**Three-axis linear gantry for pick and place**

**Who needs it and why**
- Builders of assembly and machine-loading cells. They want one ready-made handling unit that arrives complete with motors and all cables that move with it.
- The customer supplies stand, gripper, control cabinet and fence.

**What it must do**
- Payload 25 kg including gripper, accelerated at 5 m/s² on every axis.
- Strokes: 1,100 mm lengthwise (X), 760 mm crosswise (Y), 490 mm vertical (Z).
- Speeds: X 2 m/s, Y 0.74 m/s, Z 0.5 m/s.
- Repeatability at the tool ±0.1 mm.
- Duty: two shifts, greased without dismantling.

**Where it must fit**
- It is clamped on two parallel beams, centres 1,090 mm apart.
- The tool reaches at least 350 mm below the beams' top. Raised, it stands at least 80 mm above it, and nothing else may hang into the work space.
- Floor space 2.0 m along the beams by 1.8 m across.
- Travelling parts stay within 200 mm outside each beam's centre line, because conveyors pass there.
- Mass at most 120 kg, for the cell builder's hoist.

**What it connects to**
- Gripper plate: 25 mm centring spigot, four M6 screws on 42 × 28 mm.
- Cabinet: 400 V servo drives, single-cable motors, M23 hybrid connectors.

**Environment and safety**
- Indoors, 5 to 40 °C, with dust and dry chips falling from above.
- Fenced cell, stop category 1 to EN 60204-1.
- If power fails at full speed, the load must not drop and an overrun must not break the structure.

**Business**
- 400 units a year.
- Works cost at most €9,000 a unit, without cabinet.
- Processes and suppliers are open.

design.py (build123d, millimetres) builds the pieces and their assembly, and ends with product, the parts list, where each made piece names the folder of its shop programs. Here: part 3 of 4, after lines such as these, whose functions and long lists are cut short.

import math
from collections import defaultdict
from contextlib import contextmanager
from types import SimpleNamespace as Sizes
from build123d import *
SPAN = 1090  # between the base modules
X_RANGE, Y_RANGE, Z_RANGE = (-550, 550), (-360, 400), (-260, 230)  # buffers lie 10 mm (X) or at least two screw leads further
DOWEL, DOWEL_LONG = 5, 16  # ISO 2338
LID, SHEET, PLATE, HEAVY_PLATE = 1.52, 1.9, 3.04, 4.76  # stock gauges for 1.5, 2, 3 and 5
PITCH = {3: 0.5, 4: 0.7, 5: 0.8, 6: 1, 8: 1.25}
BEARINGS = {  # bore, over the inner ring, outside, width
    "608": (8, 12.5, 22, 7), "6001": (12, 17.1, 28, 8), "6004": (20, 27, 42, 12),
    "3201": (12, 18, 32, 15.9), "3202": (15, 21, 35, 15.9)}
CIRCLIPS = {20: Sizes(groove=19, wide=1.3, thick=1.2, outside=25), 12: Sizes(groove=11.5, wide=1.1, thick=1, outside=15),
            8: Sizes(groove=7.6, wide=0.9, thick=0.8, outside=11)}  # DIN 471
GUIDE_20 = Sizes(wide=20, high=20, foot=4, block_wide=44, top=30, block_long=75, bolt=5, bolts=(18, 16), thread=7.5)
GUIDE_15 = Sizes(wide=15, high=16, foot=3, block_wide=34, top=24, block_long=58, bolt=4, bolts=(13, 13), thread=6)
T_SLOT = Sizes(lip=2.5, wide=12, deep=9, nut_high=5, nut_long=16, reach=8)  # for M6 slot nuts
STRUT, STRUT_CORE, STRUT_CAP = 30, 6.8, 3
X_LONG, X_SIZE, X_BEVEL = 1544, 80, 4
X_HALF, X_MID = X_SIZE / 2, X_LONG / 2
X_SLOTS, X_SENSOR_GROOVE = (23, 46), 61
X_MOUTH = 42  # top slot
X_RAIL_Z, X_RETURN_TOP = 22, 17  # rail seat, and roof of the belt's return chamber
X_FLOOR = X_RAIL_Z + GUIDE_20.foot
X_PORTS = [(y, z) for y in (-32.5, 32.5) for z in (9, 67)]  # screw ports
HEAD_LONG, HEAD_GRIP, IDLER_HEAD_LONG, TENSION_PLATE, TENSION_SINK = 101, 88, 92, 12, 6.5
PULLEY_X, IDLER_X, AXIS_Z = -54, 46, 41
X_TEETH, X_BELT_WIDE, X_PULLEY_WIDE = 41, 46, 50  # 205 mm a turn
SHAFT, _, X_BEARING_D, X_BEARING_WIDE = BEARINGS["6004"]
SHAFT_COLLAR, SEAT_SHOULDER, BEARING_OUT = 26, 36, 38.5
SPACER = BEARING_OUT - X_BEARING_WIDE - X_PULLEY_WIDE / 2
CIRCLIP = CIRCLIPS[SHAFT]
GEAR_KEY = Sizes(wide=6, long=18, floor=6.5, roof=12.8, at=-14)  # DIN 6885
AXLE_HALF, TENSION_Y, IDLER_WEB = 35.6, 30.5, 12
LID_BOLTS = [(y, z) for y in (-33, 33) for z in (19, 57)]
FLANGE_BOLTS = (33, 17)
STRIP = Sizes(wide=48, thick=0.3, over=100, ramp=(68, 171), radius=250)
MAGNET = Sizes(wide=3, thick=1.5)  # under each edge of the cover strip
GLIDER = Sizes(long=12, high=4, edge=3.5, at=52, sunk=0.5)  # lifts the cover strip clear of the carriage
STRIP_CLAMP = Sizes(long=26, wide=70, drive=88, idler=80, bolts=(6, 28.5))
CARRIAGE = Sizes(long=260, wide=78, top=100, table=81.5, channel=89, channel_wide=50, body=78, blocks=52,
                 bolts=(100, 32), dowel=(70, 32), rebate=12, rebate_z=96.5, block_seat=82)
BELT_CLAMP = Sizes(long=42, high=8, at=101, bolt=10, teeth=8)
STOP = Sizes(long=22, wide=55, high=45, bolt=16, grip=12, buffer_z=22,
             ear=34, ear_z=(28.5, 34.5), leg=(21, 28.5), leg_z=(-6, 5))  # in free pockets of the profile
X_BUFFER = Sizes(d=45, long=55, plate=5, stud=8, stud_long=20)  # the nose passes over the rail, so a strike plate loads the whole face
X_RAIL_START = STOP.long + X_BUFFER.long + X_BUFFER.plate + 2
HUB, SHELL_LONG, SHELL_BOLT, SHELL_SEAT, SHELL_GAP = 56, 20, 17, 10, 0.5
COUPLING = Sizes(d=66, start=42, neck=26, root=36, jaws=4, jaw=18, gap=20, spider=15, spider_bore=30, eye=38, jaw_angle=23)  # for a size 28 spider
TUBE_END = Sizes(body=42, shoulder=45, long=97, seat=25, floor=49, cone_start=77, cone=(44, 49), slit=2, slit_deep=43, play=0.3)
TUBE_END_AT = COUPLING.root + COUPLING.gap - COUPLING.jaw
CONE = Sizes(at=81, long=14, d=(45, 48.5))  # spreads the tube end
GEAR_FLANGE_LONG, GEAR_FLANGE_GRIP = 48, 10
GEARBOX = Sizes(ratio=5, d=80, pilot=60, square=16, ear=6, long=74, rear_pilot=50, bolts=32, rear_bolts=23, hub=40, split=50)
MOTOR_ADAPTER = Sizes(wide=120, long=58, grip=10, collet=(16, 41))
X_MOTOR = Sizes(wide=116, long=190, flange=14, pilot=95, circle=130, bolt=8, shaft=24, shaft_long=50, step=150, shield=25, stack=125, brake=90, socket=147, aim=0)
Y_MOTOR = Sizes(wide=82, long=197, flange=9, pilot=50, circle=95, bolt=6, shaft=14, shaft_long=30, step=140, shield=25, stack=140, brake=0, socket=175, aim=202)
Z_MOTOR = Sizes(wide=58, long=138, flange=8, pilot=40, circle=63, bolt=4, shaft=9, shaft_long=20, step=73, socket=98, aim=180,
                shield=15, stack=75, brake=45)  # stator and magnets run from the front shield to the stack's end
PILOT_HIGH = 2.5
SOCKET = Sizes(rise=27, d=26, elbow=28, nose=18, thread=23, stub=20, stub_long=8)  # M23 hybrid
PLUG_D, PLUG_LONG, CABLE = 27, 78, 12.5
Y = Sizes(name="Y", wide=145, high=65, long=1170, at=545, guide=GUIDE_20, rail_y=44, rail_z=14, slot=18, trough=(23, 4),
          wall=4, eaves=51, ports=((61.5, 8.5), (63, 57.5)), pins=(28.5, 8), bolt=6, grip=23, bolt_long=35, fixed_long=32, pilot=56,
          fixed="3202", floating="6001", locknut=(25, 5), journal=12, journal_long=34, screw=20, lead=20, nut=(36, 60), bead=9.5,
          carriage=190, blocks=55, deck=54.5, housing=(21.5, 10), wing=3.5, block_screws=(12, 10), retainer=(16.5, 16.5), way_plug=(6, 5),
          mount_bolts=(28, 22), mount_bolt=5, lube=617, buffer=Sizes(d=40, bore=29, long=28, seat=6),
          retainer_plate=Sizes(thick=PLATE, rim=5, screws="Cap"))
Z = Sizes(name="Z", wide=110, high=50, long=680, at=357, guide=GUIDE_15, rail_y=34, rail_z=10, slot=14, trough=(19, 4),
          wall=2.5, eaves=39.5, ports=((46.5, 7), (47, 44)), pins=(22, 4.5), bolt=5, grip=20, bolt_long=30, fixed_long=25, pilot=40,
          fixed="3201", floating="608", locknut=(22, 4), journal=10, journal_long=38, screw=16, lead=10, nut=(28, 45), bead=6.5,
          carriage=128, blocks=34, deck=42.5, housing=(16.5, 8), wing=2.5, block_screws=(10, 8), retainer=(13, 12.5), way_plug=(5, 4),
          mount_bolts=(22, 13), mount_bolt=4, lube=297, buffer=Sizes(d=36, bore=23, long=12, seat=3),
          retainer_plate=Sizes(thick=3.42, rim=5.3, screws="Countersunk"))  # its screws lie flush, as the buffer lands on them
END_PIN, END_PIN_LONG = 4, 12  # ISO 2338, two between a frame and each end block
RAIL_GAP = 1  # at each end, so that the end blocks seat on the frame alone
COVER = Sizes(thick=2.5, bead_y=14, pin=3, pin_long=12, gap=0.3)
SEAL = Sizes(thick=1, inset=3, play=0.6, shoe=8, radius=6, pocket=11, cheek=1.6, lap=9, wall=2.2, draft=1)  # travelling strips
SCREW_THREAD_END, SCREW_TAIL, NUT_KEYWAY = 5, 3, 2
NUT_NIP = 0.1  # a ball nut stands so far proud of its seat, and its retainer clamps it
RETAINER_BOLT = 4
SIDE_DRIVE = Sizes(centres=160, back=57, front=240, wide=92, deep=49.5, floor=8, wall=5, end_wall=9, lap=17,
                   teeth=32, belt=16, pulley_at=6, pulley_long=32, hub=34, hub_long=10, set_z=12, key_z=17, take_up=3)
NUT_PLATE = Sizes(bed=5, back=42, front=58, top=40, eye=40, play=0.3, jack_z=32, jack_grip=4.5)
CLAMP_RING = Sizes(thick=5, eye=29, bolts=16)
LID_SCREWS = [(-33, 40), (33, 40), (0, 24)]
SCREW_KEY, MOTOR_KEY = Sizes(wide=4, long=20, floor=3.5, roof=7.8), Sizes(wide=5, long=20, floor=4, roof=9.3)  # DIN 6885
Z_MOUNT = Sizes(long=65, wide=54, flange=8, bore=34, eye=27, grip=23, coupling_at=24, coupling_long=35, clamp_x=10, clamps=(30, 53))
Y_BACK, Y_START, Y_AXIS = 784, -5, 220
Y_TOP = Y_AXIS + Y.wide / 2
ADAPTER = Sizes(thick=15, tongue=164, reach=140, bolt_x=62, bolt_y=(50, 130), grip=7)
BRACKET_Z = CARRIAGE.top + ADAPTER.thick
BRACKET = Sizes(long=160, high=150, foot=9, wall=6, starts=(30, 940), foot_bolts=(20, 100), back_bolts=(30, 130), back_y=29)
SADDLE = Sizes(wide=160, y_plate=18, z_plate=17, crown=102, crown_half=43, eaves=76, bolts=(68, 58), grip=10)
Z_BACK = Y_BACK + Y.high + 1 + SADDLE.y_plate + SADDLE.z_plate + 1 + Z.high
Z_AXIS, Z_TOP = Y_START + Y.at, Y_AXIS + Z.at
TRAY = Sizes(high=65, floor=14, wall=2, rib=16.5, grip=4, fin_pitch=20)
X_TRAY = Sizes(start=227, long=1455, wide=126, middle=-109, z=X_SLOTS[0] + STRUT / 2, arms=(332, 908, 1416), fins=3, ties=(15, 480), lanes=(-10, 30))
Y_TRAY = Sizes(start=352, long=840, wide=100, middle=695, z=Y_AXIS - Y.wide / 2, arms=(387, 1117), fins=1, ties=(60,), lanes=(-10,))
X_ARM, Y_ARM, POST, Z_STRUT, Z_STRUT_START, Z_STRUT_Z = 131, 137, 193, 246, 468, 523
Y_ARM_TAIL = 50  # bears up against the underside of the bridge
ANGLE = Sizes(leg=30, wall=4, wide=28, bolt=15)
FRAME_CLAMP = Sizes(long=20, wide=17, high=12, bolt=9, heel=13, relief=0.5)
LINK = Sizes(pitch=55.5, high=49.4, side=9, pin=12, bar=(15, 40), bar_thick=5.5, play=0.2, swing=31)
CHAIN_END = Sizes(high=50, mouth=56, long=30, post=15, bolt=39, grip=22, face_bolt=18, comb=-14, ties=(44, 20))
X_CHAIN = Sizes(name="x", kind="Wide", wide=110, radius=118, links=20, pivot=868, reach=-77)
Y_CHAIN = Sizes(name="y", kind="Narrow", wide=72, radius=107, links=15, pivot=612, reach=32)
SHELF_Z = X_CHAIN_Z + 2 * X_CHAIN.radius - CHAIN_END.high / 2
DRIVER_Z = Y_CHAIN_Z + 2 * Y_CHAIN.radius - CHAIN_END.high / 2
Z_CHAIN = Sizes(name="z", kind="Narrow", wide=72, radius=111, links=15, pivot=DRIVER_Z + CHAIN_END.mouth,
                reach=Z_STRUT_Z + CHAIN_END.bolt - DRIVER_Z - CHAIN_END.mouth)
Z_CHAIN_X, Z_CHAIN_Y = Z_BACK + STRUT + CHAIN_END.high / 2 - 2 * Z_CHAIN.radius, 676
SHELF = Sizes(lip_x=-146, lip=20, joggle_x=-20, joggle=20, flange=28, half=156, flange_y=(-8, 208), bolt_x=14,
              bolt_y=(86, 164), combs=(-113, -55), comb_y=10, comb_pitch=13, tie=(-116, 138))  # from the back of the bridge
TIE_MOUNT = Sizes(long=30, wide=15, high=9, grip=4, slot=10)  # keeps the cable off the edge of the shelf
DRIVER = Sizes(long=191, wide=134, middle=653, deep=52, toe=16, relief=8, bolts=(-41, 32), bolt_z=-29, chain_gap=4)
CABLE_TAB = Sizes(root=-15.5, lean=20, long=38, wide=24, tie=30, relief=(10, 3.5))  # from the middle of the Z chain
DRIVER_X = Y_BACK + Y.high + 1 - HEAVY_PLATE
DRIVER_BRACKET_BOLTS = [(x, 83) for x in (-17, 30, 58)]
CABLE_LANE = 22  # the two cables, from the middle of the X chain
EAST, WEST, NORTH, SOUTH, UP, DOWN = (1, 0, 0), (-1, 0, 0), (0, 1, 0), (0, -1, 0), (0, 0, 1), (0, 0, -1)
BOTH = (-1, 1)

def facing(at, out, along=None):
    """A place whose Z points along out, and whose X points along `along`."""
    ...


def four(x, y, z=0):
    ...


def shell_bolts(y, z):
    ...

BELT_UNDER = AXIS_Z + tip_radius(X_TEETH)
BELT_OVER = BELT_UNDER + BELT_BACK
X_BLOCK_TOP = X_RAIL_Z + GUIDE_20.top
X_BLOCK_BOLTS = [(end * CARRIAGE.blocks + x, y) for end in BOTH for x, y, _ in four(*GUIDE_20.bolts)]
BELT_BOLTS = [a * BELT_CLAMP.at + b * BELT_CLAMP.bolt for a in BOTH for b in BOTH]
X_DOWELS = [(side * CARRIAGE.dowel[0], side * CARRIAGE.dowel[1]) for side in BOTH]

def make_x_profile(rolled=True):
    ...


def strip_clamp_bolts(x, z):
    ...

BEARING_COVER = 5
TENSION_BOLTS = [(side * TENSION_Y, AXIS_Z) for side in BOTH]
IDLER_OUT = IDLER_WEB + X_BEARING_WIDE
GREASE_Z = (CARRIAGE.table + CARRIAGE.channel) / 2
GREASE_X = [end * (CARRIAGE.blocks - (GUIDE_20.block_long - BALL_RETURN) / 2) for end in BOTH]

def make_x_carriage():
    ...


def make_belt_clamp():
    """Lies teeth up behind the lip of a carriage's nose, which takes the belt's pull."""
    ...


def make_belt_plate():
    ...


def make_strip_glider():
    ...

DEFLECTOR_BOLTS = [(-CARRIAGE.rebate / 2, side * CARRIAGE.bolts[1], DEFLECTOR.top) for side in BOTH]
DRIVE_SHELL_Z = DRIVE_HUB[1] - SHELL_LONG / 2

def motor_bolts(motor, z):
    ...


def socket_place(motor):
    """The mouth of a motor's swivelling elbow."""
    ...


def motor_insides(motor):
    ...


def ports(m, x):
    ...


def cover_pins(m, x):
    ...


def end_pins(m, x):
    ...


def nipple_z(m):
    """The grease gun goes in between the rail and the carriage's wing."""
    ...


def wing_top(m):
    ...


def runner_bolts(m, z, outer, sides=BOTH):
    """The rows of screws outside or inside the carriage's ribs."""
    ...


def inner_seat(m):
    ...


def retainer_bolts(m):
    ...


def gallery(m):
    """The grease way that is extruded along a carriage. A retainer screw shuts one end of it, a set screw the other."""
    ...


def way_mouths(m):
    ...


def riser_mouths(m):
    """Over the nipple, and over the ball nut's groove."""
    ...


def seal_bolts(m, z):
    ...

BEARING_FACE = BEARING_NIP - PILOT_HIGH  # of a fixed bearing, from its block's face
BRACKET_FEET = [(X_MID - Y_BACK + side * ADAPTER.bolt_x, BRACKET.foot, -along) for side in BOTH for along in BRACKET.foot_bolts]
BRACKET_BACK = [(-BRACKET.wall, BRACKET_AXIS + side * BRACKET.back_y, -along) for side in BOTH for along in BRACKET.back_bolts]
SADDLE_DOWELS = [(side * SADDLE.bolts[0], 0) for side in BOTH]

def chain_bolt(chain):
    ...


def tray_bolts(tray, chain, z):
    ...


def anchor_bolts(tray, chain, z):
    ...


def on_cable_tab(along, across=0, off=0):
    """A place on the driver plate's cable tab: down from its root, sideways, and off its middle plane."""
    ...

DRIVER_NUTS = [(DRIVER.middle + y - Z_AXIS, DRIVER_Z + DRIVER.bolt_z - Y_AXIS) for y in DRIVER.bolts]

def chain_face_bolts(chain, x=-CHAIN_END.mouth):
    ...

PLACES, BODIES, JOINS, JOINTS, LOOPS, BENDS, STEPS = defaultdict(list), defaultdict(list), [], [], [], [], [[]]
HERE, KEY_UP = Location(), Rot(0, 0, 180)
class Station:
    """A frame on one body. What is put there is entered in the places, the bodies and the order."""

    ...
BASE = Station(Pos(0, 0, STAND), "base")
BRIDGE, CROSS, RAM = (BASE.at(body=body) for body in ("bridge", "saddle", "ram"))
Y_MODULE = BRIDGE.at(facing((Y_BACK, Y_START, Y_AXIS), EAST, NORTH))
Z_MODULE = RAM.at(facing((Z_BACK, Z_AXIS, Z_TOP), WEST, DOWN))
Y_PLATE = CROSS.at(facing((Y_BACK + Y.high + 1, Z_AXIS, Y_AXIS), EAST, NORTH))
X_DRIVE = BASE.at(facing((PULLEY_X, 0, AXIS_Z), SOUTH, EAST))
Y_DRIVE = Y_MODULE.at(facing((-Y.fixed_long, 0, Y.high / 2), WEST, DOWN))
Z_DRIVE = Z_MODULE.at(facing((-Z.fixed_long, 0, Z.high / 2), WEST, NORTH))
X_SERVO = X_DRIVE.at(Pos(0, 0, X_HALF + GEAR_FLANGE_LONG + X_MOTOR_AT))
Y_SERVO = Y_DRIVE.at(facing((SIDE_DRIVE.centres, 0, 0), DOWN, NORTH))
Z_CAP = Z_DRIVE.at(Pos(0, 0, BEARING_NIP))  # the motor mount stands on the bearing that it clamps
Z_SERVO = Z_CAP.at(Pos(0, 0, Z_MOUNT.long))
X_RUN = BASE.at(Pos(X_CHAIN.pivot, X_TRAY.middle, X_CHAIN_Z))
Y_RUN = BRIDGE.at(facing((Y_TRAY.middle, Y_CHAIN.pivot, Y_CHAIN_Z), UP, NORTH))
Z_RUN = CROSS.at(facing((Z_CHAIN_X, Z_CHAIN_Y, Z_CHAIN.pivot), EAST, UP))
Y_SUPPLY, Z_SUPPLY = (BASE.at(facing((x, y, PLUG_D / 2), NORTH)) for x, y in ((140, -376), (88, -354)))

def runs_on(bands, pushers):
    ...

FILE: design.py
def fit_flanges(wheel, piece, pulley, start, end):
    wheel.put(piece, Pos(0, 0, start), DOWN, press=pulley)
    wheel.put(piece, facing((0, 0, end), DOWN), press=pulley)


def fit_rail(module, piece, place, frame, travel):
    """The rail slips into its milled groove, whose lips are then rolled down on it."""
    JOINS.append([frame, module.put(piece, place, WEST, travel), "stake"])


def fit_x_carriage(module, name, side):
    carriage = module.at(Pos(X_MID, 0, 0), "bridge")
    turned = carriage.at(facing((0, 0, 0), UP, (side, 0, 0)))  # its grease nipples face the other base module
    with module.aside(f"{name} carriage", WEST, X_LONG):
        body = turned.put("X carriage")
        for end in BOTH:
            carriage.put("Runner block 20", Pos(end * CARRIAGE.blocks, 0, X_RAIL_Z), DOWN)
        in_line = [body, *carriage.put_all("Cap screw M5x35", [(x, y, CARRIAGE.block_seat) for x, y in X_BLOCK_BOLTS], UP)]
        turned.put_all("Grease nipple", [(x, -CARRIAGE.wide / 2, GREASE_Z) for x in GREASE_X], SOUTH, press=body)
        carriage.put_all("Dowel", [(x, y, CARRIAGE.top - DOWEL_LONG / 2) for x, y in X_DOWELS], UP, press=body)
        gliders = [carriage.put("Strip glider", Pos(end * GLIDER.at, 0, CARRIAGE.channel)) for end in BOTH]
        gliders += carriage.put_all("Countersunk screw M3x8", [(end * GLIDER.at, 0, CARRIAGE.channel + GLIDER.high - GLIDER.sunk) for end in BOTH], UP)
        clamps = [carriage.put("Belt clamp", Pos(end * BELT_CLAMP.at, 0, BELT_UNDER)) for end in BOTH]
    for end in BOTH:
        stop = module.at(facing((X_MID + end * (X_MID - STOP.long / 2), 0, X_FLOOR), UP, (-end, 0, 0)))
        with stop.aside(f"{name} stop {end + 2}", WEST):
            stop.put("Stop block")
            stop.put_all("Stud buffer", [(STOP.long / 2, 0, STOP.buffer_z)], EAST)
        stop.put_all("Cap screw M5x20", [(0, k * STOP.bolt, STOP.grip) for k in BOTH], UP)
    return carriage, in_line, clamps, gliders


def fit_pulley_head(module, name, side):
    axis = module.at(facing((PULLEY_X, 0, AXIS_Z), (0, side, 0), (-side, 0, 0)))
    shaft, driven = axis.at(body="x shaft"), side < 0
    with module.aside(f"{name} head", WEST):
        head = module.put("Drive head" if driven else "Follower head")
        first = axis.bearing("6004", -BEARING_OUT, shaft.body)
        shaft.put("Pulley spacer", Pos(0, 0, -X_PULLEY_WIDE / 2 - SPACER))
        with axis.aside(f"{name} pulley", EAST):
            fit_flanges(shaft, "X pulley flange", shaft.put("X pulley", Rot(0, 0, 90)), -X_PULLEY_WIDE / 2, X_PULLEY_WIDE / 2)
        with axis.aside(f"{name} shaft", UP):
            spindle = shaft.put("Drive shaft" if driven else "Follower shaft")
            if driven:
                axis.put("Gearbox flange", Pos(0, 0, X_HALF), DOWN)
            second = axis.bearing("6004", BEARING_OUT - X_BEARING_WIDE, shaft.body, DOWN)
            shaft.put("Pulley spacer", Pos(0, 0, X_PULLEY_WIDE / 2), DOWN)
            shaft.put("Key 6x36", way=NORTH)
        shaft.lay("Circlip", Pos(0, 0, -BEARING_OUT - CIRCLIP.thick), "opened")
        if driven:
            axis.put_all("Cap screw M6x20", four(*FLANGE_BOLTS, X_HALF + GEAR_FLANGE_GRIP), UP)
        else:
            axis.put("Bearing cover", Pos(0, 0, X_HALF))
            axis.put_all("Cap screw M6x16", four(*FLANGE_BOLTS, X_HALF + BEARING_COVER), UP)
    for outer, inner in (first, second):
        JOINS.extend([[outer, head, "press"], [inner, spindle, "press"]])
    module.put_all("Cap screw M6x100", [(-HEAD_GRIP, y, z) for y, z in X_PORTS], WEST)


def fit_idler_head(module, name):
    head = module.at(Pos(X_LONG, 0, 0))
    axis = head.at(facing((IDLER_X, 0, AXIS_Z), SOUTH, DOWN))
    wheel = axis.spindle(f"{name} idler")
    head.put("Idler head", way=EAST)
    with head.aside(f"{name} idler set", EAST):
        axle, idler = axis.put("Idler axle"), wheel.put("Idler")
        fit_flanges(wheel, "X pulley flange", idler, -X_PULLEY_WIDE / 2, X_PULLEY_WIDE / 2)
        for z, clip, way in ((IDLER_WEB, IDLER_OUT, UP), (-IDLER_OUT, -IDLER_OUT - CIRCLIP.thick, DOWN)):
            outer, inner = wheel.bearing("6004", z, axis.body, way)
            JOINS.extend([[outer, idler, "press"], [inner, axle, "press"]])
            axis.lay("Circlip", Pos(0, 0, clip), "opened")
    return head.at(facing((IDLER_HEAD_LONG, 0, 0), EAST, NORTH))


def build_x_module(name, y, side):
    module = BASE.at(Pos(0, y, 0))
    profile = module.put("X profile")
    fit_rail(module, "X rail", Pos(X_RAIL_START, 0, X_RAIL_Z), profile, X_LONG)
    for edge in BOTH:
        JOINS.append([module.put("Magnet strip", Pos(X_MID, edge * (X_MOUTH + MAGNET.wide) / 2, X_SIZE)), profile, "glue"])
    if side < 0:
        module.slot_nuts([(x + STRUT / 2 + ANGLE.bolt, -X_HALF, X_SLOTS[0]) for x in X_TRAY.arms], SOUTH, EAST, X_LONG)
    carriage, in_line, clamps, gliders = fit_x_carriage(module, name, side)
    fit_pulley_head(module, name, side)
    plate = fit_idler_head(module, name)
    belt = module.lay("X belt", Pos(X_MID, 0, 0), "threaded")
    clamps += [carriage.put("Belt plate", Pos(end * BELT_CLAMP.at, 0, BELT_OVER)) for end in BOTH]
    clamp_screws = carriage.put_all("Cap screw M5x25", [(x, 0, BELT_OVER + HEAVY_PLATE) for x in BELT_BOLTS], UP)
    runs_on([belt], in_line + clamps + clamp_screws)
    plate.put("Tension plate")
    plate.put_all("Cap screw M6x110", [(u, v, TENSION_PLATE - TENSION_SINK) for u, v in X_PORTS], UP)
    plate.put_all("Cap screw M6x60", [(u, v, TENSION_PLATE - TENSION_SINK) for u, v in TENSION_BOLTS], UP)
    lid = module.at(facing((-HEAD_LONG, 0, 0), WEST, SOUTH))
    lid.put("Head lid")
    lid.put_all("Countersunk screw M3x8", [(u, v, PLATE) for u, v in LID_BOLTS], UP)
    strip = module.put("Cover strip", Pos(X_MID, 0, 0))
    runs_on([strip], in_line + gliders + clamp_screws)
    for end, x in ((-1, -STRIP_CLAMP.drive), (1, X_LONG + STRIP_CLAMP.idler)):
        deflector = carriage.at(facing((end * CARRIAGE.long / 2, 0, 0), UP, (end, 0, 0)))
        runs_on([strip], [deflector.put("Strip deflector")])
        deflector.put_all("Countersunk screw M3x8", DEFLECTOR_BOLTS, UP)
        module.put("Strip clamp", Pos(x, 0, X_SIZE + STRIP.thick))
        module.put_all("Button screw M3x6", strip_clamp_bolts(x, X_SIZE + STRIP.thick + SHEET), UP)


def fit_shell(hub, piece, z, way):
    shell = hub.put(piece, Pos(0, 0, z), way)
    hub.put_all("Cap screw M6x20", shell_bolts(SHELL_SEAT, z), NORTH)
    return shell

def fit_connecting_shaft():
    hubs = [BASE.at(facing((PULLEY_X, COUPLING.start, AXIS_Z), NORTH, DOWN), "x shaft"),
            BASE.at(facing((PULLEY_X, SPAN - COUPLING.start, AXIS_Z), SOUTH, UP), "x shaft")]
    with BASE.aside("connecting shaft", EAST, 60):
        hubs[0].put("Connecting tube", Pos(0, 0, TUBE_END_AT + TUBE_END.shoulder))
        for k, hub in enumerate(hubs):
            plug = hub.at(Pos(0, 0, TUBE_END_AT))
            with hub.aside(f"tube end {k + 1}", DOWN):
                plug.put("Tube end")
                plug.put("Spreader cone", Pos(0, 0, CONE.at))
                plug.put_all("Cap screw M8x70", [(0, 0, TUBE_END.seat)], DOWN)  # at 12 N m it draws the cone in and locks the slit end in the tube
            hub.put("Spider", Pos(0, 0, COUPLING.root), DOWN)
            hub.put("Coupling hub", way=DOWN)
    for hub, shaft in zip(hubs, ("Drive shaft-1", "Follower shaft-1")):
        JOINS.append([fit_shell(hub, "Clamp shell", SHELL_LONG / 2, NORTH), shaft, "clamp"])


def fit_motor(station, axis, motor, rotor_body, screw, turn=0):
    with station.aside(f"{axis} servo", UP):
        still = [station.copy(f"{axis} {part}") for part in ("motor", *motor_insides(motor))]
        station.step([*still, station.at(body=rotor_body).copy(f"{axis} rotor", Rot(0, 0, turn))], UP)
        station.at(socket_place(motor)).put("Supply socket" if motor is X_MOTOR else "Motor socket")
    station.put_all(screw, motor_bolts(motor, motor.flange), UP, motor.long + 30)


def fit_x_drive():
    shaft = X_DRIVE.spindle("x shaft")
    gearbox = X_DRIVE.at(Pos(0, 0, X_HALF + GEAR_FLANGE_LONG))
    rotor = X_SERVO.spindle("x rotor")
    fit_shell(shaft, "Keyed shell", DRIVE_SHELL_Z, UP)
    output = gearbox.at(body=shaft.body)
    with gearbox.aside("gearbox with its key", UP):
        gearbox.step([gearbox.copy("Gearbox"), output.copy("Gearbox output"), gearbox.at(body=rotor.body).copy("Gearbox input")], UP)
        output.put("Key 6x18", Pos(0, 0, GEAR_KEY.at), NORTH, 60)
    gearbox.put_all("Cap screw M6x16", four(GEARBOX.bolts, GEARBOX.bolts, GEARBOX.ear), UP)
    gearbox.put("Motor adapter", Pos(0, 0, GEARBOX.long))
    gearbox.put_all("Cap screw M5x20", four(GEARBOX.rear_bolts, GEARBOX.rear_bolts, GEARBOX.long + MOTOR_ADAPTER.grip), UP)
    fit_motor(X_SERVO, "X", X_MOTOR, rotor.body, "Cap screw M8x30")
    JOINS.extend([["Drive shaft-1", "Gearbox output-1", "clamp"], ["Gearbox input-1", "X rotor-1", "clamp"]])


def sealing_strips(m):
    return [f"{m.name} sealing strip-{k}" for k in (1, 2)]


def fit_tail_bearings(m, drive, screw):
    """They are pressed onto the bare tail by their inner rings."""
    bore, _, _, wide = BEARINGS[m.floating]
    shoulder = -m.fixed_long - m.long - m.buffer.seat
    for row in (1, 2):
        _, inner = drive.bearing(m.floating, shoulder - row * wide, screw.body, DOWN)
        JOINS.append([inner, f"{m.name} ball screw-1", "press"])
    screw.lay(f"Circlip {bore}", Pos(0, 0, shoulder - 2 * wide - CIRCLIPS[bore].thick), "opened")


def fit_screw_carriage(m, module, screw):
    inner_screw, outer_screw = (f"{kind} screw M{m.guide.bolt}x{long}" for kind, long in zip(("Cap", "Button"), m.block_screws))
    carriage = module.at(Pos(m.at, 0, 0), "saddle")
    end = carriage.at(facing((-m.carriage / 2 - NUT_NIP, 0, 0), WEST, SOUTH))
    with module.aside(f"{m.name} carriage set", WEST, m.long + 100):
        body = carriage.put(f"{m.name} carriage")
        if m is Y:
            carriage.put_all("Stop sleeve", [(m.carriage / 2, 0, m.high / 2)], EAST, press=body)
        end.step([end.copy(f"{m.name} ball nut", Pos(0, m.high / 2, 0)), screw.copy(f"{m.name} ball screw", KEY_UP)], UP, m.long)
        end.put(f"{m.name} nut retainer", travel=m.long)
        end.put_all(f"{m.retainer_plate.screws} screw M{RETAINER_BOLT}x10", [(u, v, m.retainer_plate.thick) for u, v in retainer_bolts(m)], UP)
        carriage.put_all("Set screw M5x8", [((m.nut[1] - m.carriage) / 2, 0, (m.high + m.nut[0]) / 2 - NUT_KEYWAY + 8)], UP)
        fit_tail_bearings(m, screw.at(body=module.body), screw)
        carriage.put_all("Grease nipple", [(0, m.housing[0], nipple_z(m))], NORTH, press=body)
        carriage.put_all("Set screw M3x3", riser_mouths(m), UP)  # the mouths of the grease ways are plugged, with thread sealant
        carriage.put_all("Set screw M4x8", [(m.carriage / 2, *gallery(m))], EAST)
        for side in BOTH:
            carriage.put_all("Set screw M{}x{}".format(*m.way_plug), [at for at in way_mouths(m) if at[1] * side > 0], (0, side, 0))
        carriage.step([carriage.copy(f"Runner block {m.guide.wide}", Pos(*at)) for at in four(m.blocks, m.rail_y, m.rail_z)], DOWN)
        carriage.put_all(inner_screw, runner_bolts(m, inner_seat(m), outer=False, sides=[-1]), UP)
        carriage.put_all(outer_screw, runner_bolts(m, wing_top(m), outer=True), UP)
        dowels = carriage.put_all("Dowel", [(0, side * m.rail_y, m.high + 1 - DOWEL_LONG / 2) for side in BOTH], UP, press=body)
    # The -Y blocks are tight against the datum edge. The others find their place on the rail, and are tightened there
    carriage.put_all(inner_screw, runner_bolts(m, inner_seat(m), outer=False, sides=[1]), UP)
    runs_on(sealing_strips(m), [body, *dowels])
    return carriage


def fit_end_block(m, end, kind):
    with end.aside(f"{m.name} {kind} end", UP):
        body = end.put(f"{m.name} {kind} block")
        end.put(f"{m.name} ring buffer", Pos(0, 0, m.buffer.seat - m.buffer.long), DOWN, press=body)
    end.put_all(f"Cap screw M{m.bolt}x{m.bolt_long}", [(y, z - m.high / 2, m.grip) for _, y, z in ports(m, 0)], UP)


def build_screw_module(m, module, drive):
    screw = drive.spindle(f"{m.name.lower()} screw")
    ends = {"fixed": module.at(facing((0, 0, m.high / 2), WEST, SOUTH)), "floating": module.at(facing((m.long, 0, m.high / 2), EAST, NORTH))}
    frame = module.put(f"{m.name} frame")
    for side in BOTH:
        fit_rail(module, f"{m.name} rail", Pos(RAIL_GAP, side * m.rail_y, m.rail_z), frame, m.long + 10)
    module.put_all("End pin", end_pins(m, END_PIN_LONG / 2), WEST, press=frame)
    module.put_all("End pin", end_pins(m, m.long - END_PIN_LONG / 2), EAST, press=frame)
    carriage = fit_screw_carriage(m, module, screw)
    for side in BOTH:
        for end in ends.values():
            end.put(f"{m.name} strip guide", Pos(side * m.rail_y, 0, 0))
    for side in BOTH:
        module.lay(f"{m.name} sealing strip", Pos(m.at, side * m.rail_y, 0), "threaded")
    runs_on(sealing_strips(m), carriage.put_all("Button screw M3x6", seal_bolts(m, m.high - SEAL.inset), UP))
    with module.aside(f"{m.name} cover set", UP):
        cover, sunk = module.put(f"{m.name} cover"), COVER.gap + COVER.pin_long / 2
        module.put_all("Cover pin", cover_pins(m, sunk), WEST, press=cover)
        module.put_all("Cover pin", cover_pins(m, m.long - sunk), EAST, press=cover)
    for kind, end in ends.items():
        fit_end_block(m, end, kind)
    drive.bearing(m.fixed, BEARING_FACE - BEARINGS[m.fixed][3], screw.body)
    screw.put(f"{m.name} locknut", Pos(0, 0, BEARING_FACE))


def fit_bridge():
    brackets = [BRIDGE.at(facing((Y_BACK, start, BRACKET_Z), SOUTH, EAST)) for start in BRACKET.starts]
    for y, turn, bracket in zip((0, SPAN), (0, 180), brackets):
        plate = BRIDGE.at(Pos(X_MID, y, CARRIAGE.top) * Rot(0, 0, turn))
        plate.put("Adapter plate")
        plate.put_all("Cap screw M6x16", four(*CARRIAGE.bolts, ADAPTER.grip), UP)
        bracket.put("Bridge bracket", way=NORTH)
        bracket.put_all("Cap screw M6x20", BRACKET_FEET, NORTH)
    with BRIDGE.aside("Y module", UP):
        build_screw_module(Y, Y_MODULE, Y_DRIVE)
        Y_DRIVE.put("Bearing ring", Pos(0, 0, BEARING_FACE))
        Y_DRIVE.put_all("Cap screw M4x12", four(CLAMP_RING.bolts, CLAMP_RING.bolts, BEARING_FACE + CLAMP_RING.thick), UP)
    for bracket in brackets:
        bracket.put_all("Cap screw M6x16", BRACKET_BACK, WEST)


def fit_side_drive():
    d = SIDE_DRIVE
    Y_DRIVE.put("Side drive case")
    Y_DRIVE.put_all("Countersunk screw M5x16", four(*Y.mount_bolts[::-1], d.floor), UP)
    rotor = Y_DRIVE.at(Pos(d.centres, 0, 0)).spindle("y rotor")
    Y_DRIVE.put("Nut plate", Pos(d.centres, 0, 0))
    # This screw holds the plate while the motor goes on. Once the belt is in, it draws each run to 160 N, and the motor's screws are tightened
    Y_DRIVE.put_all("Cap screw M4x25", [(d.front - d.end_wall + NUT_PLATE.jack_grip, 0, NUT_PLATE.jack_z)], EAST)
    fit_motor(Y_SERVO, "Y", Y_MOTOR, rotor.body, "Cap screw M6x20", 90)
    shafts = ((Y_DRIVE.at(KEY_UP, "y screw"), "Y pulley", SCREW_KEY), (rotor.at(KEY_UP), "Y motor pulley", MOTOR_KEY))
    for shaft, _, key in shafts:
        shaft.put(f"Key {key.wide}x{key.long}", Pos(0, 0, d.key_z), NORTH, 10)
    with Y_DRIVE.aside("pulleys in their belt", UP):
        for shaft, pulley, _ in shafts:
            wheel = shaft.at(Pos(0, 0, d.pulley_at) * Rot(0, 0, 90))
            fit_flanges(wheel, "Pulley flange", wheel.put(pulley), d.hub_long, d.pulley_long)
        Y_DRIVE.lay("Y belt", Pos(0, 0, d.pulley_at + (d.hub_long + d.pulley_long) / 2), "wound")  # an endless belt, laid over the two loose pulleys
    for shaft, _, key in shafts:
        shaft.put_all("Set screw M4x8", [(0, key.floor + key.wide + 8, d.set_z)], NORTH, 40)
    Y_DRIVE.put("Side drive lid")
    for x, out in ((-d.back - LID, WEST), (d.front + LID, EAST)):
        Y_DRIVE.put_all("Button screw M4x10", [(x, y, z) for y, z in LID_SCREWS], out)


def fit_frame_clamps(m, module, x):
    for side in BOTH:
        clamp = module.at(facing((x, side * m.wide / 2, 0), UP, (side, 0, 0)))
        clamp.put("Frame clamp", way=NORTH, travel=12)
        clamp.put_all("Cap screw M6x20", [(0, FRAME_CLAMP.bolt, FRAME_CLAMP.high)], UP)


def clamp_nuts(m, x):
    return [(x, side * (m.wide / 2 + FRAME_CLAMP.bolt), 0) for side in BOTH]


def fit_ram():
    y_plate = Y_PLATE.put("Y plate")
    runs_on(sealing_strips(Y), Y_PLATE.put_all("Cap screw M6x20", four(Y.blocks, Y.rail_y, SADDLE.grip), UP))
    Y_PLATE.put_all("Dowel", [(x, y, SADDLE.y_plate - DOWEL_LONG / 2) for x, y in SADDLE_DOWELS], UP, press=y_plate)
    z_plate = Y_PLATE.at(Pos(0, 0, SADDLE.y_plate))
    with z_plate.aside("Z module", UP):
        build_screw_module(Z, Z_MODULE, Z_DRIVE)
        Z_CAP.put("Z motor mount")
        Z_CAP.put_all("Cap screw M4x30", four(*Z.mount_bolts, Z_MOUNT.grip), UP)
        coupling = Z_CAP.at(body="z screw").put("Z coupling", Pos(0, 0, Z_MOUNT.coupling_at))
        fit_motor(Z_SERVO, "Z", Z_MOTOR, "z screw", "Cap screw M4x16")
        JOINS.extend([coupling, shaft, "clamp"] for shaft in ("Z ball screw-1", "Z rotor-1"))
        z_plate.put("Z plate", way=DOWN)
        runs_on(sealing_strips(Z), z_plate.put_all("Cap screw M5x20", four(Z.rail_y, Z.blocks, SADDLE.z_plate - SADDLE.grip), DOWN))
    z_plate.put_all("Cap screw M6x20", four(*SADDLE.bolts, SADDLE.grip), UP)
    with RAM.aside("Z strut set", EAST):
        strut = RAM.put("Z strut", facing((Z_BACK + STRUT / 2, Z_STRUT_START, Z_STRUT_Z), NORTH))
        Z_MODULE.slot_nuts(clamp_nuts(Z, Z_TOP - Z_STRUT_Z), UP, NORTH)
        RAM.slot_nuts([(Z_BACK + STRUT, Z_CHAIN_Y + side * chain_bolt(Z_CHAIN), Z_STRUT_Z) for side in BOTH], EAST, NORTH)
        RAM.put_all("Strut cap", [(Z_BACK + STRUT / 2, Z_STRUT_START, Z_STRUT_Z)], SOUTH, press=strut)
    fit_frame_clamps(Z, Z_MODULE, Z_TOP - Z_STRUT_Z)


def fit_strut_angle(corner):
    corner.put("Strut angle", travel=60)
    corner.put_all("Button screw M6x12", [(ANGLE.bolt, ANGLE.wall, 0)], NORTH)
    corner.put_all("Button screw M6x12", [(ANGLE.wall, ANGLE.bolt, 0)], EAST)


def fit_tray(station, tray, chain, way):
    with station.aside(f"{chain.name} tray set", way):
        station.put(f"{chain.name.upper()} tray")
        station.slot_nuts(anchor_bolts(tray, chain, TRAY.floor - TRAY.wall + T_SLOT.lip), UP, WEST, tray.long)
    station.put_all("Button screw M6x12", tray_bolts(tray, chain, TRAY.grip), UP)


def fit_x_tray():
    for k, x in enumerate(X_TRAY.arms):
        with BASE.aside(f"X tray arm {k + 1}", SOUTH):
            arm = BASE.put("X tray arm", facing((x, -X_HALF, X_SLOTS[0]), SOUTH))
            BASE.slot_nuts([(x, X_TRAY.middle + side * chain_bolt(X_CHAIN), X_TRAY.z) for side in BOTH], UP, SOUTH)
            BASE.slot_nuts([(x + STRUT / 2, -X_HALF - ANGLE.bolt, X_SLOTS[0])], EAST, SOUTH)
            BASE.put_all("Strut cap", [(x, -X_HALF - X_ARM, X_SLOTS[0])], SOUTH, press=arm)
        fit_strut_angle(BASE.at(facing((x + STRUT / 2, -X_HALF, X_SLOTS[0]), UP, SOUTH)))
    fit_tray(BASE.at(Pos(X_TRAY.start, X_TRAY.middle, X_TRAY.z)), X_TRAY, X_CHAIN, SOUTH)


def fit_y_tray():
    x = Y_BACK - STRUT / 2
    for side, y in zip(BOTH, Y_TRAY.arms):
        post_y, inward = y + side * STRUT, (0, -side, 0)
        with BRIDGE.aside(f"Y tray support {side + 2}", WEST):
            post = BRIDGE.put("Post", Pos(x, post_y, Y_TRAY.z - STRUT))
            Y_MODULE.slot_nuts(clamp_nuts(Y, post_y - Y_START), UP, NORTH)
            BRIDGE.slot_nuts([(x, y + side * STRUT / 2, Y_TRAY.z + ANGLE.bolt)], inward, UP)
            BRIDGE.put("Y tray arm", facing((Y_BACK + Y_ARM_TAIL, y, Y_TRAY.z - STRUT / 2), WEST), inward)
            BRIDGE.slot_nuts([(u, y, Y_TRAY.z) for u in (x, *(Y_TRAY.middle + k * chain_bolt(Y_CHAIN) for k in BOTH))], UP, WEST)
            fit_strut_angle(BRIDGE.at(facing((x, y + side * STRUT / 2, Y_TRAY.z), (-side, 0, 0), inward)))
            if side < 0:
                BRIDGE.put_all("Strut cap", [(x, post_y, Y_TRAY.z - STRUT + POST)], UP, press=post)
                BRIDGE.put_all("Strut cap", [(Y_BACK - Y_ARM, y, Y_TRAY.z - STRUT / 2)], WEST, press="Y tray arm-1")
        fit_frame_clamps(Y, Y_MODULE, post_y - Y_START)
    fit_tray(BRIDGE.at(facing((Y_TRAY.middle, Y_TRAY.start, Y_TRAY.z), UP, NORTH)), Y_TRAY, Y_CHAIN, UP)


def moving_end(chain, run, body):
    return run.at(Pos(chain.reach, 0, 2 * chain.radius), body)


def chain_end_bolts(chain, z):
    return [(-CHAIN_END.bolt, side * chain_bolt(chain), z - CHAIN_END.high / 2) for side in BOTH]


X_END, Y_END, Z_END = moving_end(X_CHAIN, X_RUN, "bridge"), moving_end(Y_CHAIN, Y_RUN, "saddle"), moving_end(Z_CHAIN, Z_RUN, "ram")


def fit_chain_carriers():
    with BRIDGE.aside("shelf set", UP):
        shelf = BRIDGE.put("Shelf", Pos(Y_BACK, 0, Y_TOP))
        X_END.put_all("Clinch nut", chain_end_bolts(X_CHAIN, -PLATE), DOWN, press=shelf)
        mount = BRIDGE.at(Pos(Y_BACK + SHELF.tie[0], SHELF.tie[1], SHELF_Z))
        mount.put_all("Clinch nut", [(0, 0, -PLATE)], DOWN, press=shelf)
        mount.put("Tie mount")
        mount.put_all("Button screw M6x12", [(0, 0, TIE_MOUNT.grip)], UP)
    BRIDGE.put_all("Button screw M5x10", [(Y_BACK + SHELF.bolt_x, y, Y_TOP + PLATE) for y in SHELF.bolt_y], UP)
    with CROSS.aside("driver bracket set", WEST):
        bracket = Y_PLATE.put("Driver bracket")
        Y_PLATE.put_all("Clinch nut", [(x, y, 0) for x, y in DRIVER_NUTS], UP, press=bracket)
    Y_PLATE.put_all("Button screw M6x12", [(x, y, -HEAVY_PLATE) for x, y in DRIVER_BRACKET_BOLTS], DOWN)
    # The bracket slides in low over the bridge, so the plug follows it
    Y_MODULE.put_all("Grease plug", [(Y.lube, Y.wide / 2, nipple_z(Y))], NORTH, press="Y frame-1")
    driver = CROSS.at(Pos(DRIVER_X, DRIVER.middle, DRIVER_Z))
    with CROSS.aside("driver plate set", WEST):
        plate = driver.put("Driver plate")
        Y_END.put_all("Clinch nut", chain_end_bolts(Y_CHAIN, -PLATE), DOWN, press=plate)
        Z_RUN.put("Narrow chain fixed end", way=EAST)
        Z_RUN.put_all("Button screw M5x10", chain_face_bolts(Z_CHAIN, -CHAIN_END.mouth - PLATE), WEST)
    screws = [driver.copy("Button screw M6x12", facing((-PLATE, y, DRIVER.bolt_z), WEST)) for y in DRIVER.bolts]
    STEPS[-1].append({"put": screws, "path": [(-40, 0, 0), (0, 0, -20), (-180, 0, 0)]})  # they go in under the cable tab


def chain_pose(chain, travel=0):
    """Pivots, headings and hinge angles of a chain that has rolled on as its moving end travelled."""
    def on_track(s, straight):
        arc = min(max(s - straight, 0) / chain.radius, math.pi)
        back = max(s - straight - math.pi * chain.radius, 0)
        return min(s, straight) + chain.radius * math.sin(arc) - back, chain.radius * (1 - math.cos(arc))

    straight = (chain.links * LINK.pitch - math.pi * chain.radius + chain.reach + travel) / 2
    for _ in range(5):
        s, pivots = 0, [(0, 0)]
        for _ in range(chain.links):
            for _ in range(5):
                s += LINK.pitch - math.dist(on_track(s, straight), pivots[-1])
            pivots.append(on_track(s, straight))
        straight += (chain.reach + travel - pivots[-1][0]) / 2
    headings = [math.degrees(math.atan2(abs(b[1] - a[1]), b[0] - a[0])) for a, b in zip(pivots, pivots[1:])]
    return pivots, headings, [b - a for a, b in zip([0, *headings], headings)]


def fit_chain_end(chain, station, kind):
    station.put(f"{chain.kind} chain {kind} end")
    station.put_all("Cap screw M6x30", chain_end_bolts(chain, CHAIN_END.grip), UP)


def fit_chain(chain, run, end):
    fit_chain_end(chain, end, "moving")
    before = run.body
    for k, ((x, z), heading, angle) in enumerate(zip(*chain_pose(chain))):
        link = run.at(Pos(x, 0, z) * Rot(0, -heading, 0), f"{chain.name} link {k + 1}")
        link.lay(f"{chain.kind} chain link", HERE, "opened")  # its pins snap into the link before it
        JOINTS.append({"name": link.body, "type": "hinge", "on": before, "moves": link.body, "at": link.point(0, 0, 0), "axis": link.way(SOUTH),
                       "range": [round(-0.1 - angle, 2), round(LINK.swing - angle, 1)], "limp": True})
        before = link.body
    LOOPS.append({"between": [before, end.body], "at": end.point(0, 0, 0), "axis": end.way(SOUTH)})


def build_gantry():
    JOINTS.extend([
        {"name": "x", "type": "slide", "on": "base", "moves": "bridge", "at": BASE.point(X_MID, 0, X_BLOCK_TOP), "axis": EAST, "range": X_RANGE},
        {"name": "y", "type": "slide", "on": "bridge", "moves": "saddle", "at": Y_MODULE.point(Y.at, 0, Y.high / 2), "axis": NORTH, "range": Y_RANGE},
        {"name": "z", "type": "slide", "on": "saddle", "moves": "ram", "at": Z_MODULE.point(Z.at, 0, Z.high / 2), "axis": UP, "range": Z_RANGE}])
    build_x_module("near", 0, -1)
    build_x_module("far", SPAN, 1)
    fit_connecting_shaft()
    fit_x_drive()
    fit_x_tray()
    fit_chain_end(X_CHAIN, X_RUN, "fixed")
    fit_bridge()
    fit_side_drive()
    fit_y_tray()
    fit_chain_end(Y_CHAIN, Y_RUN, "fixed")
    fit_ram()
    fit_chain_carriers()
    fit_chain(X_CHAIN, X_RUN, X_END)
    fit_chain(Y_CHAIN, Y_RUN, Y_END)
    fit_chain(Z_CHAIN, Z_RUN, Z_END)
    for socket in (Y_SOCKET, Z_SOCKET):
        socket.put("Plug", travel=40)
    Y_SUPPLY.put("Y coupler", travel=40)
    Z_SUPPLY.put("Z coupler", travel=40)


def pick_and_place():
    stations = [(0, 0, 0), (-320, 250, 190), (-320, 250, 0), (-320, 250, 190), (320, -200, 190), (320, -200, 0), (320, -200, 120), (0, 0, 0)]
    moves = []
    for start, end in zip(stations, stations[1:]):
        count = math.ceil(max(abs(b - a) for a, b in zip(start, end)) / 12)
        clock = [math.acos(1 - 2 * k / count) / math.pi * math.sqrt(math.dist(start, end)) / 20 for k in range(count + 1)]
        for k in range(1, count + 1):
            move = {}
            for chain, a, b in zip((X_CHAIN, Y_CHAIN, Z_CHAIN), start, end):
                if a != b:
                    move[chain.name] = round(a + (b - a) * k / count, 2)
                    angles = zip(chain_pose(chain, move[chain.name])[2], chain_pose(chain)[2])
                    move.update({f"{chain.name} link {n + 1}": round(now - drawn, 3) for n, (now, drawn) in enumerate(angles)})
            moves.append({"move": move, "seconds": round(clock[k] - clock[k - 1], 3), "steady": True})
    return moves


# ================================================================ Wiring
# Supply: the cabinet (left out) takes 400 V three-phase and holds three servo drives and a 24 V, 5 A supply.
#   X motor: drive 1, 5.5 A (17 A peak), brake 24 V, 0.7 A from that drive's brake output;
#     the cabinet's own hybrid cable plugs into Supply socket-1; harness "X motor" goes on inside the elbow.
#   Y motor: drive 2, 3.1 A (12 A peak); harness "Y motor", from Y coupler-1 through the X chain.
#   Z motor: drive 3, 1.5 A (4.5 A peak), brake 24 V, 0.5 A from that drive's brake output; harness "Z motor", from Z coupler-1 through all three chains.
#   Each encoder takes 12 V, 0.1 A from its drive and answers, with the winding's temperature, on the same screened pair.
#   The cabinet has the mains and 24 V fuses, and each drive limits its own current. Each motor's case is earthed by core 4 of its cable.
#   Each cable's overall screen is earthed through the shells at both ends, so a cut meets earth before it meets a phase.
#   In an emergency stop (category 1) the drives first brake all three motors to a standstill;
#   then their torque is cut and the spring-applied brakes of X and Z close. These also close when the power fails; Y then coasts onto its buffers (22 J).
CODING = {"Y": 0, "Z": 80}  # of the couplers' inserts, so that the cabinet's cables can't be swapped
X_SOCKET, Y_SOCKET, Z_SOCKET = (servo.at(socket_place(motor)) for servo, motor in ((X_SERVO, X_MOTOR), (Y_SERVO, Y_MOTOR), (Z_SERVO, Z_MOTOR)))


def plug_end(station, plug, on):
    return {"on": on, "drawn": plug, "by": "M23 8", "at": station.point(0, 0, PLUG_LONG), "out": station.way(UP)}


def chain_tie(station, bracket, lane=0):
    return {"tie": bracket, "at": station.point(-CHAIN_END.ties[0], lane, CHAIN_END.comb + CABLE / 2 + 0.2), "along": station.way(EAST)}


def tab_tie():
    driver = CROSS.at(Pos(DRIVER_X, DRIVER.middle, DRIVER_Z))
    return {"tie": "Driver plate-1", "at": driver.point(*on_cable_tab(CABLE_TAB.tie, off=(PLATE + CABLE) / 2 + 0.2)), "along": driver.way(on_cable_tab(0) - on_cable_tab(1))}


def hybrid_cable(axis, amps, brake):
    cores = [("U", "black", amps), ("V", "brown", amps), ("W", "grey", amps), ("PE", "green-yellow", 0),
             ("ENC+", "white 0.34 mm2", 0.1), ("ENC-", "blue 0.34 mm2", 0.1), ("BR+", "red 0.75 mm2", brake), ("BR-", "violet 0.75 mm2", brake)]
    return {"kind": "8x1.5 screened hybrid servo chain cable, orange", "d": CABLE, "from": "supply", "to": "motor",
            "cores": [[net if net == "PE" else f"{axis}_{net}", str(pin + 1), str(pin + 1), colour, load] for pin, (net, colour, load) in enumerate(cores)]}


def in_chain(chain):
    """The run between the combs at a chain's two ends, with 4 mm for the arc over the links' chords."""
    return {"via": [f"{chain.name}0", chain.links * LINK.pitch + 2 * CHAIN_END.ties[0] + 4, f"{chain.name}1"], "chain": True}


def floor_tie(piece, x, y, z, along):
    return {"tie": piece, "at": BASE.point(x, y, z + CABLE / 2 + 0.2), "along": along}


def x_holds(side):
    """What holds one of the two cables from the start of the X tray to the bridge."""
    x = X_TRAY
    holds = {f"tray {k + 1}": floor_tie("X tray-1", x.start + along, x.middle + x.lanes[side > 0], x.z + TRAY.floor, EAST) for k, along in enumerate(x.ties)}
    return holds | {"x0": chain_tie(X_RUN, "Wide chain fixed end-1", side * CABLE_LANE), "x1": chain_tie(X_END, "Wide chain moving end-1", side * CABLE_LANE)}


def harnesses():
    at = BASE.point
    return [
        {"name": "X motor", "after": "Supply socket-1",
         "ends": {"supply": {"on": "Supply socket-1", "by": "lead", "pitch": 2, "at": X_SOCKET.point(0, 0, -SOCKET.stub_long), "out": X_SOCKET.way(DOWN), "row": EAST},
                  "motor": {"on": "X motor-1", "by": "lead", "pitch": 2, "at": X_SERVO.point(0, X_MOTOR.wide / 2, X_MOTOR.socket), "out": UP, "row": EAST}},
         "runs": [["supply", 45, "motor"]],
         "wires": [[net, f"supply.{pin}", f"motor.{pin}", f"{'AWG24' if net[-1] in '+-' else 'AWG18'} PTFE 600 V {colour.split()[0]}", amps]
                   for net, pin, _, colour, amps in hybrid_cable("X", 5.5, 0.7)["cores"]]},
        {"name": "Y motor",
         "ends": {"supply": plug_end(Y_SUPPLY, "Y coupler-1", "Y coupler-1") | {"keyed": f"insert coded at {CODING['Y']} degrees"}, "motor": plug_end(Y_SOCKET, "Plug-1", "Motor socket-1")},
         "holds": x_holds(-1),
         "runs": [["supply", 266, at(134, -195, 33), at(165, -133, 52), "tray 1", 465, "tray 2", 119, "x0"],
                  in_chain(X_CHAIN),
                  ["x1", 290, at(665, -120, 306), at(600, -50, 290), "motor"]],
         "cables": [hybrid_cable("Y", 3.1, 0)]},
        {"name": "Z motor",
         "ends": {"supply": plug_end(Z_SUPPLY, "Z coupler-1", "Z coupler-1") | {"keyed": f"insert coded at {CODING['Z']} degrees"}, "motor": plug_end(Z_SOCKET, "Plug-2", "Motor socket-2")},
         "holds": {**x_holds(1), "comb": floor_tie("Shelf-1", Y_BACK + SHELF.combs[0] - SHELF.comb_pitch, SHELF.comb_y + 12, SHELF_Z, NORTH),
                   "shelf": floor_tie("Tie mount-1", Y_BACK + SHELF.tie[0], SHELF.tie[1] + TIE_MOUNT.slot, SHELF_Z + TIE_MOUNT.high, NORTH),
                   "Y tray": floor_tie("Y tray-1", Y_TRAY.middle - Y_TRAY.lanes[0], Y_TRAY.start + Y_TRAY.ties[0], Y_TRAY.z + TRAY.floor, NORTH),
                   "y0": chain_tie(Y_RUN, "Narrow chain fixed end-1"), "y1": chain_tie(Y_END, "Narrow chain moving end-1"),
                   "loop": tab_tie(), "z0": chain_tie(Z_RUN, "Narrow chain fixed end-2"), "z1": chain_tie(Z_END, "Narrow chain moving end-2")},
         "runs": [["supply", 340, at(82, -150, 33), at(125, -85, 52), "tray 1", 465, "tray 2", 119, "x0"],
                  in_chain(X_CHAIN),
                  ["x1", 167, at(682, -58, 302), "comb"],
                  ["comb", 127, "shelf", 312, at(690, 280, 240), "Y tray", 157, "y0"],
                  in_chain(Y_CHAIN),
                  ["y1", 342, at(694, 545, 368), at(698, 540, 297), at(712, 605, 263), at(733, 663, 297), "loop", 46.2, "z0"],
                  in_chain(Z_CHAIN),
                  ["z1", 490, at(988, 660, 455), at(983, 608, 430), at(978, 550, 465), at(975, 540, 540), "motor"]],
         "cables": [hybrid_cable("Z", 1.5, 0.5)]}]


# ================================================================ Parts list
CLEAR_ANODISED, DARK = "aluminium", "#55575b paint"
MADE = {
    ("aluminium 6063-T6", CLEAR_ANODISED): ["X profile", "Y frame", "Z frame", "Y cover", "Z cover", "X tray", "Y tray", "X tray arm", "Y tray arm",
                                            "Post", "Z strut", "Strut angle", "Bridge bracket"],
    ("aluminium 6063-T6", DARK): ["Drive head", "Follower head", "Idler head", "Frame clamp"],
    ("aluminium 6061-T6", CLEAR_ANODISED): ["X carriage", "Y carriage", "Z carriage", "X pulley", "Idler", "Y pulley", "Y motor pulley",
                                            "Pulley flange", "X pulley flange", "Belt clamp", "Stop block",
                                            "Connecting tube", "Tube end", "Spreader cone", "Coupling hub", "Clamp shell", "Keyed shell", "Stop sleeve",
                                            "Adapter plate", "Y plate", "Z plate"],
    ("aluminium 6061-T6", DARK): ["Tension plate", "Bearing cover", "Y fixed block", "Y floating block", "Z fixed block", "Z floating block"],
    ("aluminium 6061-T6", "#2a2b2e paint"): ["Gearbox flange", "Motor adapter", "Side drive case", "Z motor mount"],
    ("aluminium 5052-H32", DARK): ["Head lid", "Strip clamp"],
    ("aluminium 5052-H32", "#2a2b2e paint"): ["Side drive lid"],
    ("steel C45", "blackened steel"): ["Drive shaft", "Follower shaft", "Idler axle", "Pulley spacer", "Bearing ring"],
    ("galvanised steel DX51D", "zinc steel"): ["Shelf", "Driver plate", "Y nut retainer", "Z nut retainer"],
    ("mild steel S235", "zinc steel"): ["Driver bracket", "Belt plate", "Nut plate"],
    ("stainless spring steel 301", "stainless steel"): ["Cover strip"],
    ("acetal (POM)", "#45474a plastic"): ["Strip deflector", "Strip glider", "Y strip guide", "Z strip guide"]}
SCREW_STANDARDS = {"Cap": "ISO4762", "Button": "ISO7380", "Countersunk": "ISO10642", "Set": "ISO4026"}


def thread(d, at, way, long, male=False, pitch=None):
    return {"male": male, "d": d, "pitch": pitch or PITCH[d], "from": list(at), "to": list(Vector(at) + Vector(way) * long)}


def bought(name, material, grams, finish=None, **more):
    return {"bought": name, "material": material, "grams": grams, "finish": finish or material, **more}

def parts_list():
    pieces = {name: {"folder": name.lower().replace(" ", "_"), "material": material, "finish": finish} for (material, finish), names in MADE.items() for name in names}
    pieces["Cover strip"]["flexible"] = True
    for name in ("X profile", "Y frame", "Z frame"):
        pieces[name]["set"] = True
    for name in PLACES:
        kind, *_, size = name.split() * 2
        if kind in SCREW_STANDARDS:
            pieces[name] = {"bought": f"{SCREW_STANDARDS[kind]} {size}", "finish": "zinc steel"}
    for ring, share in (("inner", 0.3), ("outer", 0.7)):
        pieces.update({f"Bearing {size} {ring}": {"bought": f"BEARING {size}"} for size in ("608", "6001")})
        pieces[f"Bearing 6004 {ring}"] = bought("deep-groove ball bearing 6004-2RS C3", "steel", round(share * 69))
        pieces.update({f"Bearing {size} {ring}": bought(f"double-row angular-contact ball bearing {size}-2RS", "steel", round(share * grams)) for size, grams in (("3201", 52), ("3202", 66))})
    for axis, motor, name, grams, stator, rotor in (("X", X_MOTOR, "servo motor 116 flange, 400 V, 6 N m, 3000 rpm, multiturn encoder, 24 V brake 6 N m", 1950, 2900, 1400),
                                                    ("Y", Y_MOTOR, "servo motor 82 flange, 400 V, 2.8 N m, 3000 rpm, multiturn encoder", 1250, 1600, 750),
                                                    ("Z", Z_MOTOR, "servo motor 58 flange, 400 V, 1.27 N m, 3000 rpm, multiturn encoder, 24 V brake 1.8 N m", 700, 560, 335)):
        mouth = Station(socket_place(motor), None)
        pieces[f"{axis} motor"] = bought(name, "aluminium", grams, "#1d1e20 paint", threads=[thread(SOCKET.stub, mouth.point(0, 0, 0), mouth.way(DOWN), SOCKET.stub_long + 1, pitch=1)])
        insides = {"stator": bought(name, "steel", stator, "copper"), "encoder": bought(name, "aluminium", 45), "brake": bought(name, "steel", 600 if axis == "X" else 220)}
        pieces |= {f"{axis} rotor": bought(name, "steel", rotor), **{f"{axis} {part}": insides[part] for part in motor_insides(motor)}}
    for g, rails, per_mm, grams in ((GUIDE_20, {"X": X_LONG - 2 * X_RAIL_START, "Y": Y.long - 2 * RAIL_GAP}, 2.2, 300), (GUIDE_15, {"Z": Z.long - 2 * RAIL_GAP}, 1.4, 150)):
        name = f"ball rail guide size {g.wide}"
        pieces.update({f"{axis} rail": bought(name, "steel", round(per_mm * long)) for axis, long in rails.items()})
        pieces[f"Runner block {g.wide}"] = bought(name, "steel", grams, threads=[thread(g.bolt, at, DOWN, g.thread) for at in four(*g.bolts, g.top)])
    for m, screw, nut, strip in ((Y, 2750, 260, 55), (Z, 1030, 120, 25)):
        name, neck = f"ball screw {m.screw} x {m.lead}, grade 7, with cylindrical nut", BEARINGS[m.fixed][0]
        pieces[f"{m.name} ball screw"] = bought(name, "steel", screw, threads=[thread(neck, (0, 0, SCREW_THREAD_END), DOWN, SCREW_THREAD_END + PILOT_HIGH + 1, True, 1)])
        pieces[f"{m.name} ball nut"] = bought(name, "steel", nut)
        pieces[f"{m.name} locknut"] = bought(f"slotted locknut DIN 981 M{neck}x1", "steel", 10, threads=[thread(neck, (0, 0, 0), UP, m.locknut[1], pitch=1)])
        pieces[f"{m.name} ring buffer"] = bought(f"polyurethane buffer ring {m.buffer.d} x {m.buffer.bore} x {m.buffer.long}, 90 Shore A", "TPU", 20 if m is Y else 9, "black rubber")
        pieces[f"{m.name} coupler"] = bought(f"M23 hybrid cable coupler, 8 pins, outside thread, 630 V, coded at {CODING[m.name]} degrees", "zinc", 110, "chrome")
        pieces[f"{m.name} sealing strip"] = bought(f"steel-corded polyurethane flat belt {m.slot - SEAL.play} x 1", "TPU", strip, "black rubber")
    for chain, grams in ((X_CHAIN, 80), (Y_CHAIN, 65)):
        name, grey = f"energy chain, pitch 55.5, {chain.wide} wide", "#b4b4b2 plastic"
        pieces[f"{chain.kind} chain link"] = bought(f"{name}: link", "PA6-GF30", grams, grey)
        for kind in ("fixed", "moving"):
            pieces[f"{chain.kind} chain {kind} end"] = bought(f"{name}: {kind} end bracket with metal bushes", "PA6-GF30", grams + 15, grey,
                                                               threads=[thread(5, at, EAST, 10) for at in chain_face_bolts(chain)])
    gearbox = f"planetary gearbox size 80, ratio {GEARBOX.ratio}, with clamp collet"
    stub = thread(SOCKET.stub, (0, 0, 0), DOWN, SOCKET.stub_long, True, 1)
    return pieces | {
        "Gearbox": bought(gearbox, "steel", 1500, "#2a2b2e paint", threads=[thread(5, at, DOWN, 12) for at in four(GEARBOX.rear_bolts, GEARBOX.rear_bolts, GEARBOX.long)]),
        "Gearbox output": bought(gearbox, "steel", 400),
        "Gearbox input": bought(gearbox, "steel", 300),
        "X belt": bought("toothed belt AT5, 46 wide, steel cords, open length", "TPU", 510, "black rubber"),
        "Y belt": bought("toothed belt 16 AT5 / 480", "TPU", 26, "black rubber"),
        "Spider": bought("jaw coupling spider size 28, 65 x 30 x 15, eight legs, 98 Shore A", "TPU", 30, "#c8c8c4 plastic"),
        "Z coupling": bought("bellows coupling 30 x 35 with clamp hubs, bores 9 and 10, 4.5 N m", "aluminium", 45),
        "Motor socket": bought("M23 hybrid socket, 8 pins, 630 V", "brass", 35, "chrome", threads=[stub, thread(SOCKET.thread, (0, 0, 0), UP, SOCKET.nose, True, 1)]),
        "Supply socket": bought("M23 hybrid socket, 8 pins, 630 V, for the cabinet's cable", "brass", 35, "chrome", threads=[stub]),
        "Plug": bought("M23 hybrid plug, 8 female contacts, 630 V", "zinc", 110, "chrome", threads=[thread(SOCKET.thread, (0, 0, 0), UP, SOCKET.nose + 1, pitch=1)]),
        "Slot nut": bought("T-slot nut M6", "steel", 6, "zinc steel", threads=[thread(6, (0, 0, -T_SLOT.lip), DOWN, T_SLOT.nut_high)]),
        "Strut cap": bought("end cap for 30 x 30 strut", "PA6", 3, "black plastic"),
        "Stud buffer": bought("cellular polyurethane crash buffer 45 x 55, 135 J, with M8 stud and steel strike plate", "TPU", 135, "black rubber",
                              threads=[thread(X_BUFFER.stud, (0, 0, 0), DOWN, X_BUFFER.stud_long, True)]),
        "Magnet strip": bought("self-adhesive magnetic rubber strip 3 x 1.5", "rubber", 25, "black rubber"),
        "Tie mount": bought("screw-on cable tie mount 30 x 15 for M6", "PA6", 3, "#b4b4b2 plastic"),
        "Grease nipple": bought("drive-in funnel grease nipple DIN 3405, 4 mm", "steel", 1, "zinc steel"),
        "Grease plug": bought("push-in rubber plug for a 9 mm hole, shank 3.5 long", "rubber", 0.6, "black rubber"),
        "Key 6x36": bought("parallel key DIN 6885 A 6x6x36", "steel", 10),
        "Key 6x18": bought("parallel key DIN 6885 A 6x6x18", "steel", 5),
        "Key 5x20": bought("parallel key DIN 6885 A 5x5x20", "steel", 4),
        "Key 4x20": bought("parallel key DIN 6885 A 4x4x20", "steel", 2),
        "Circlip": bought("circlip DIN 471 20x1.2", "spring steel", 2, "blackened steel"),
        "Circlip 12": bought("circlip DIN 471 12x1", "spring steel", 0.5, "blackened steel"),
        "Circlip 8": bought("circlip DIN 471 8x0.8", "spring steel", 0.2, "blackened steel"),
        "End pin": {"bought": f"ISO2338 {END_PIN}x{END_PIN_LONG}"},
        "Clinch nut": {"bought": "CLINCH M6"},
        "Dowel": {"bought": f"ISO2338 {DOWEL}x{DOWEL_LONG}"},
        "Cover pin": {"bought": f"ISO2338 {COVER.pin}x{COVER.pin_long}"}}


def copies(name, piece):
    return [place * piece for place in PLACES[name]]


if __name__ == "__main__":
    build_gantry()
    assembly = Compound(children=[
        *copies("X profile", make_x_profile()),  # X profile
        *copies("X carriage", make_x_carriage()),  # X carriage
        *copies("Belt clamp", make_belt_clamp()),  # Belt clamp
        *copies("Belt plate", make_belt_plate()),  # Belt plate
        *copies("Strip glider", make_strip_glider()),  # Strip glider
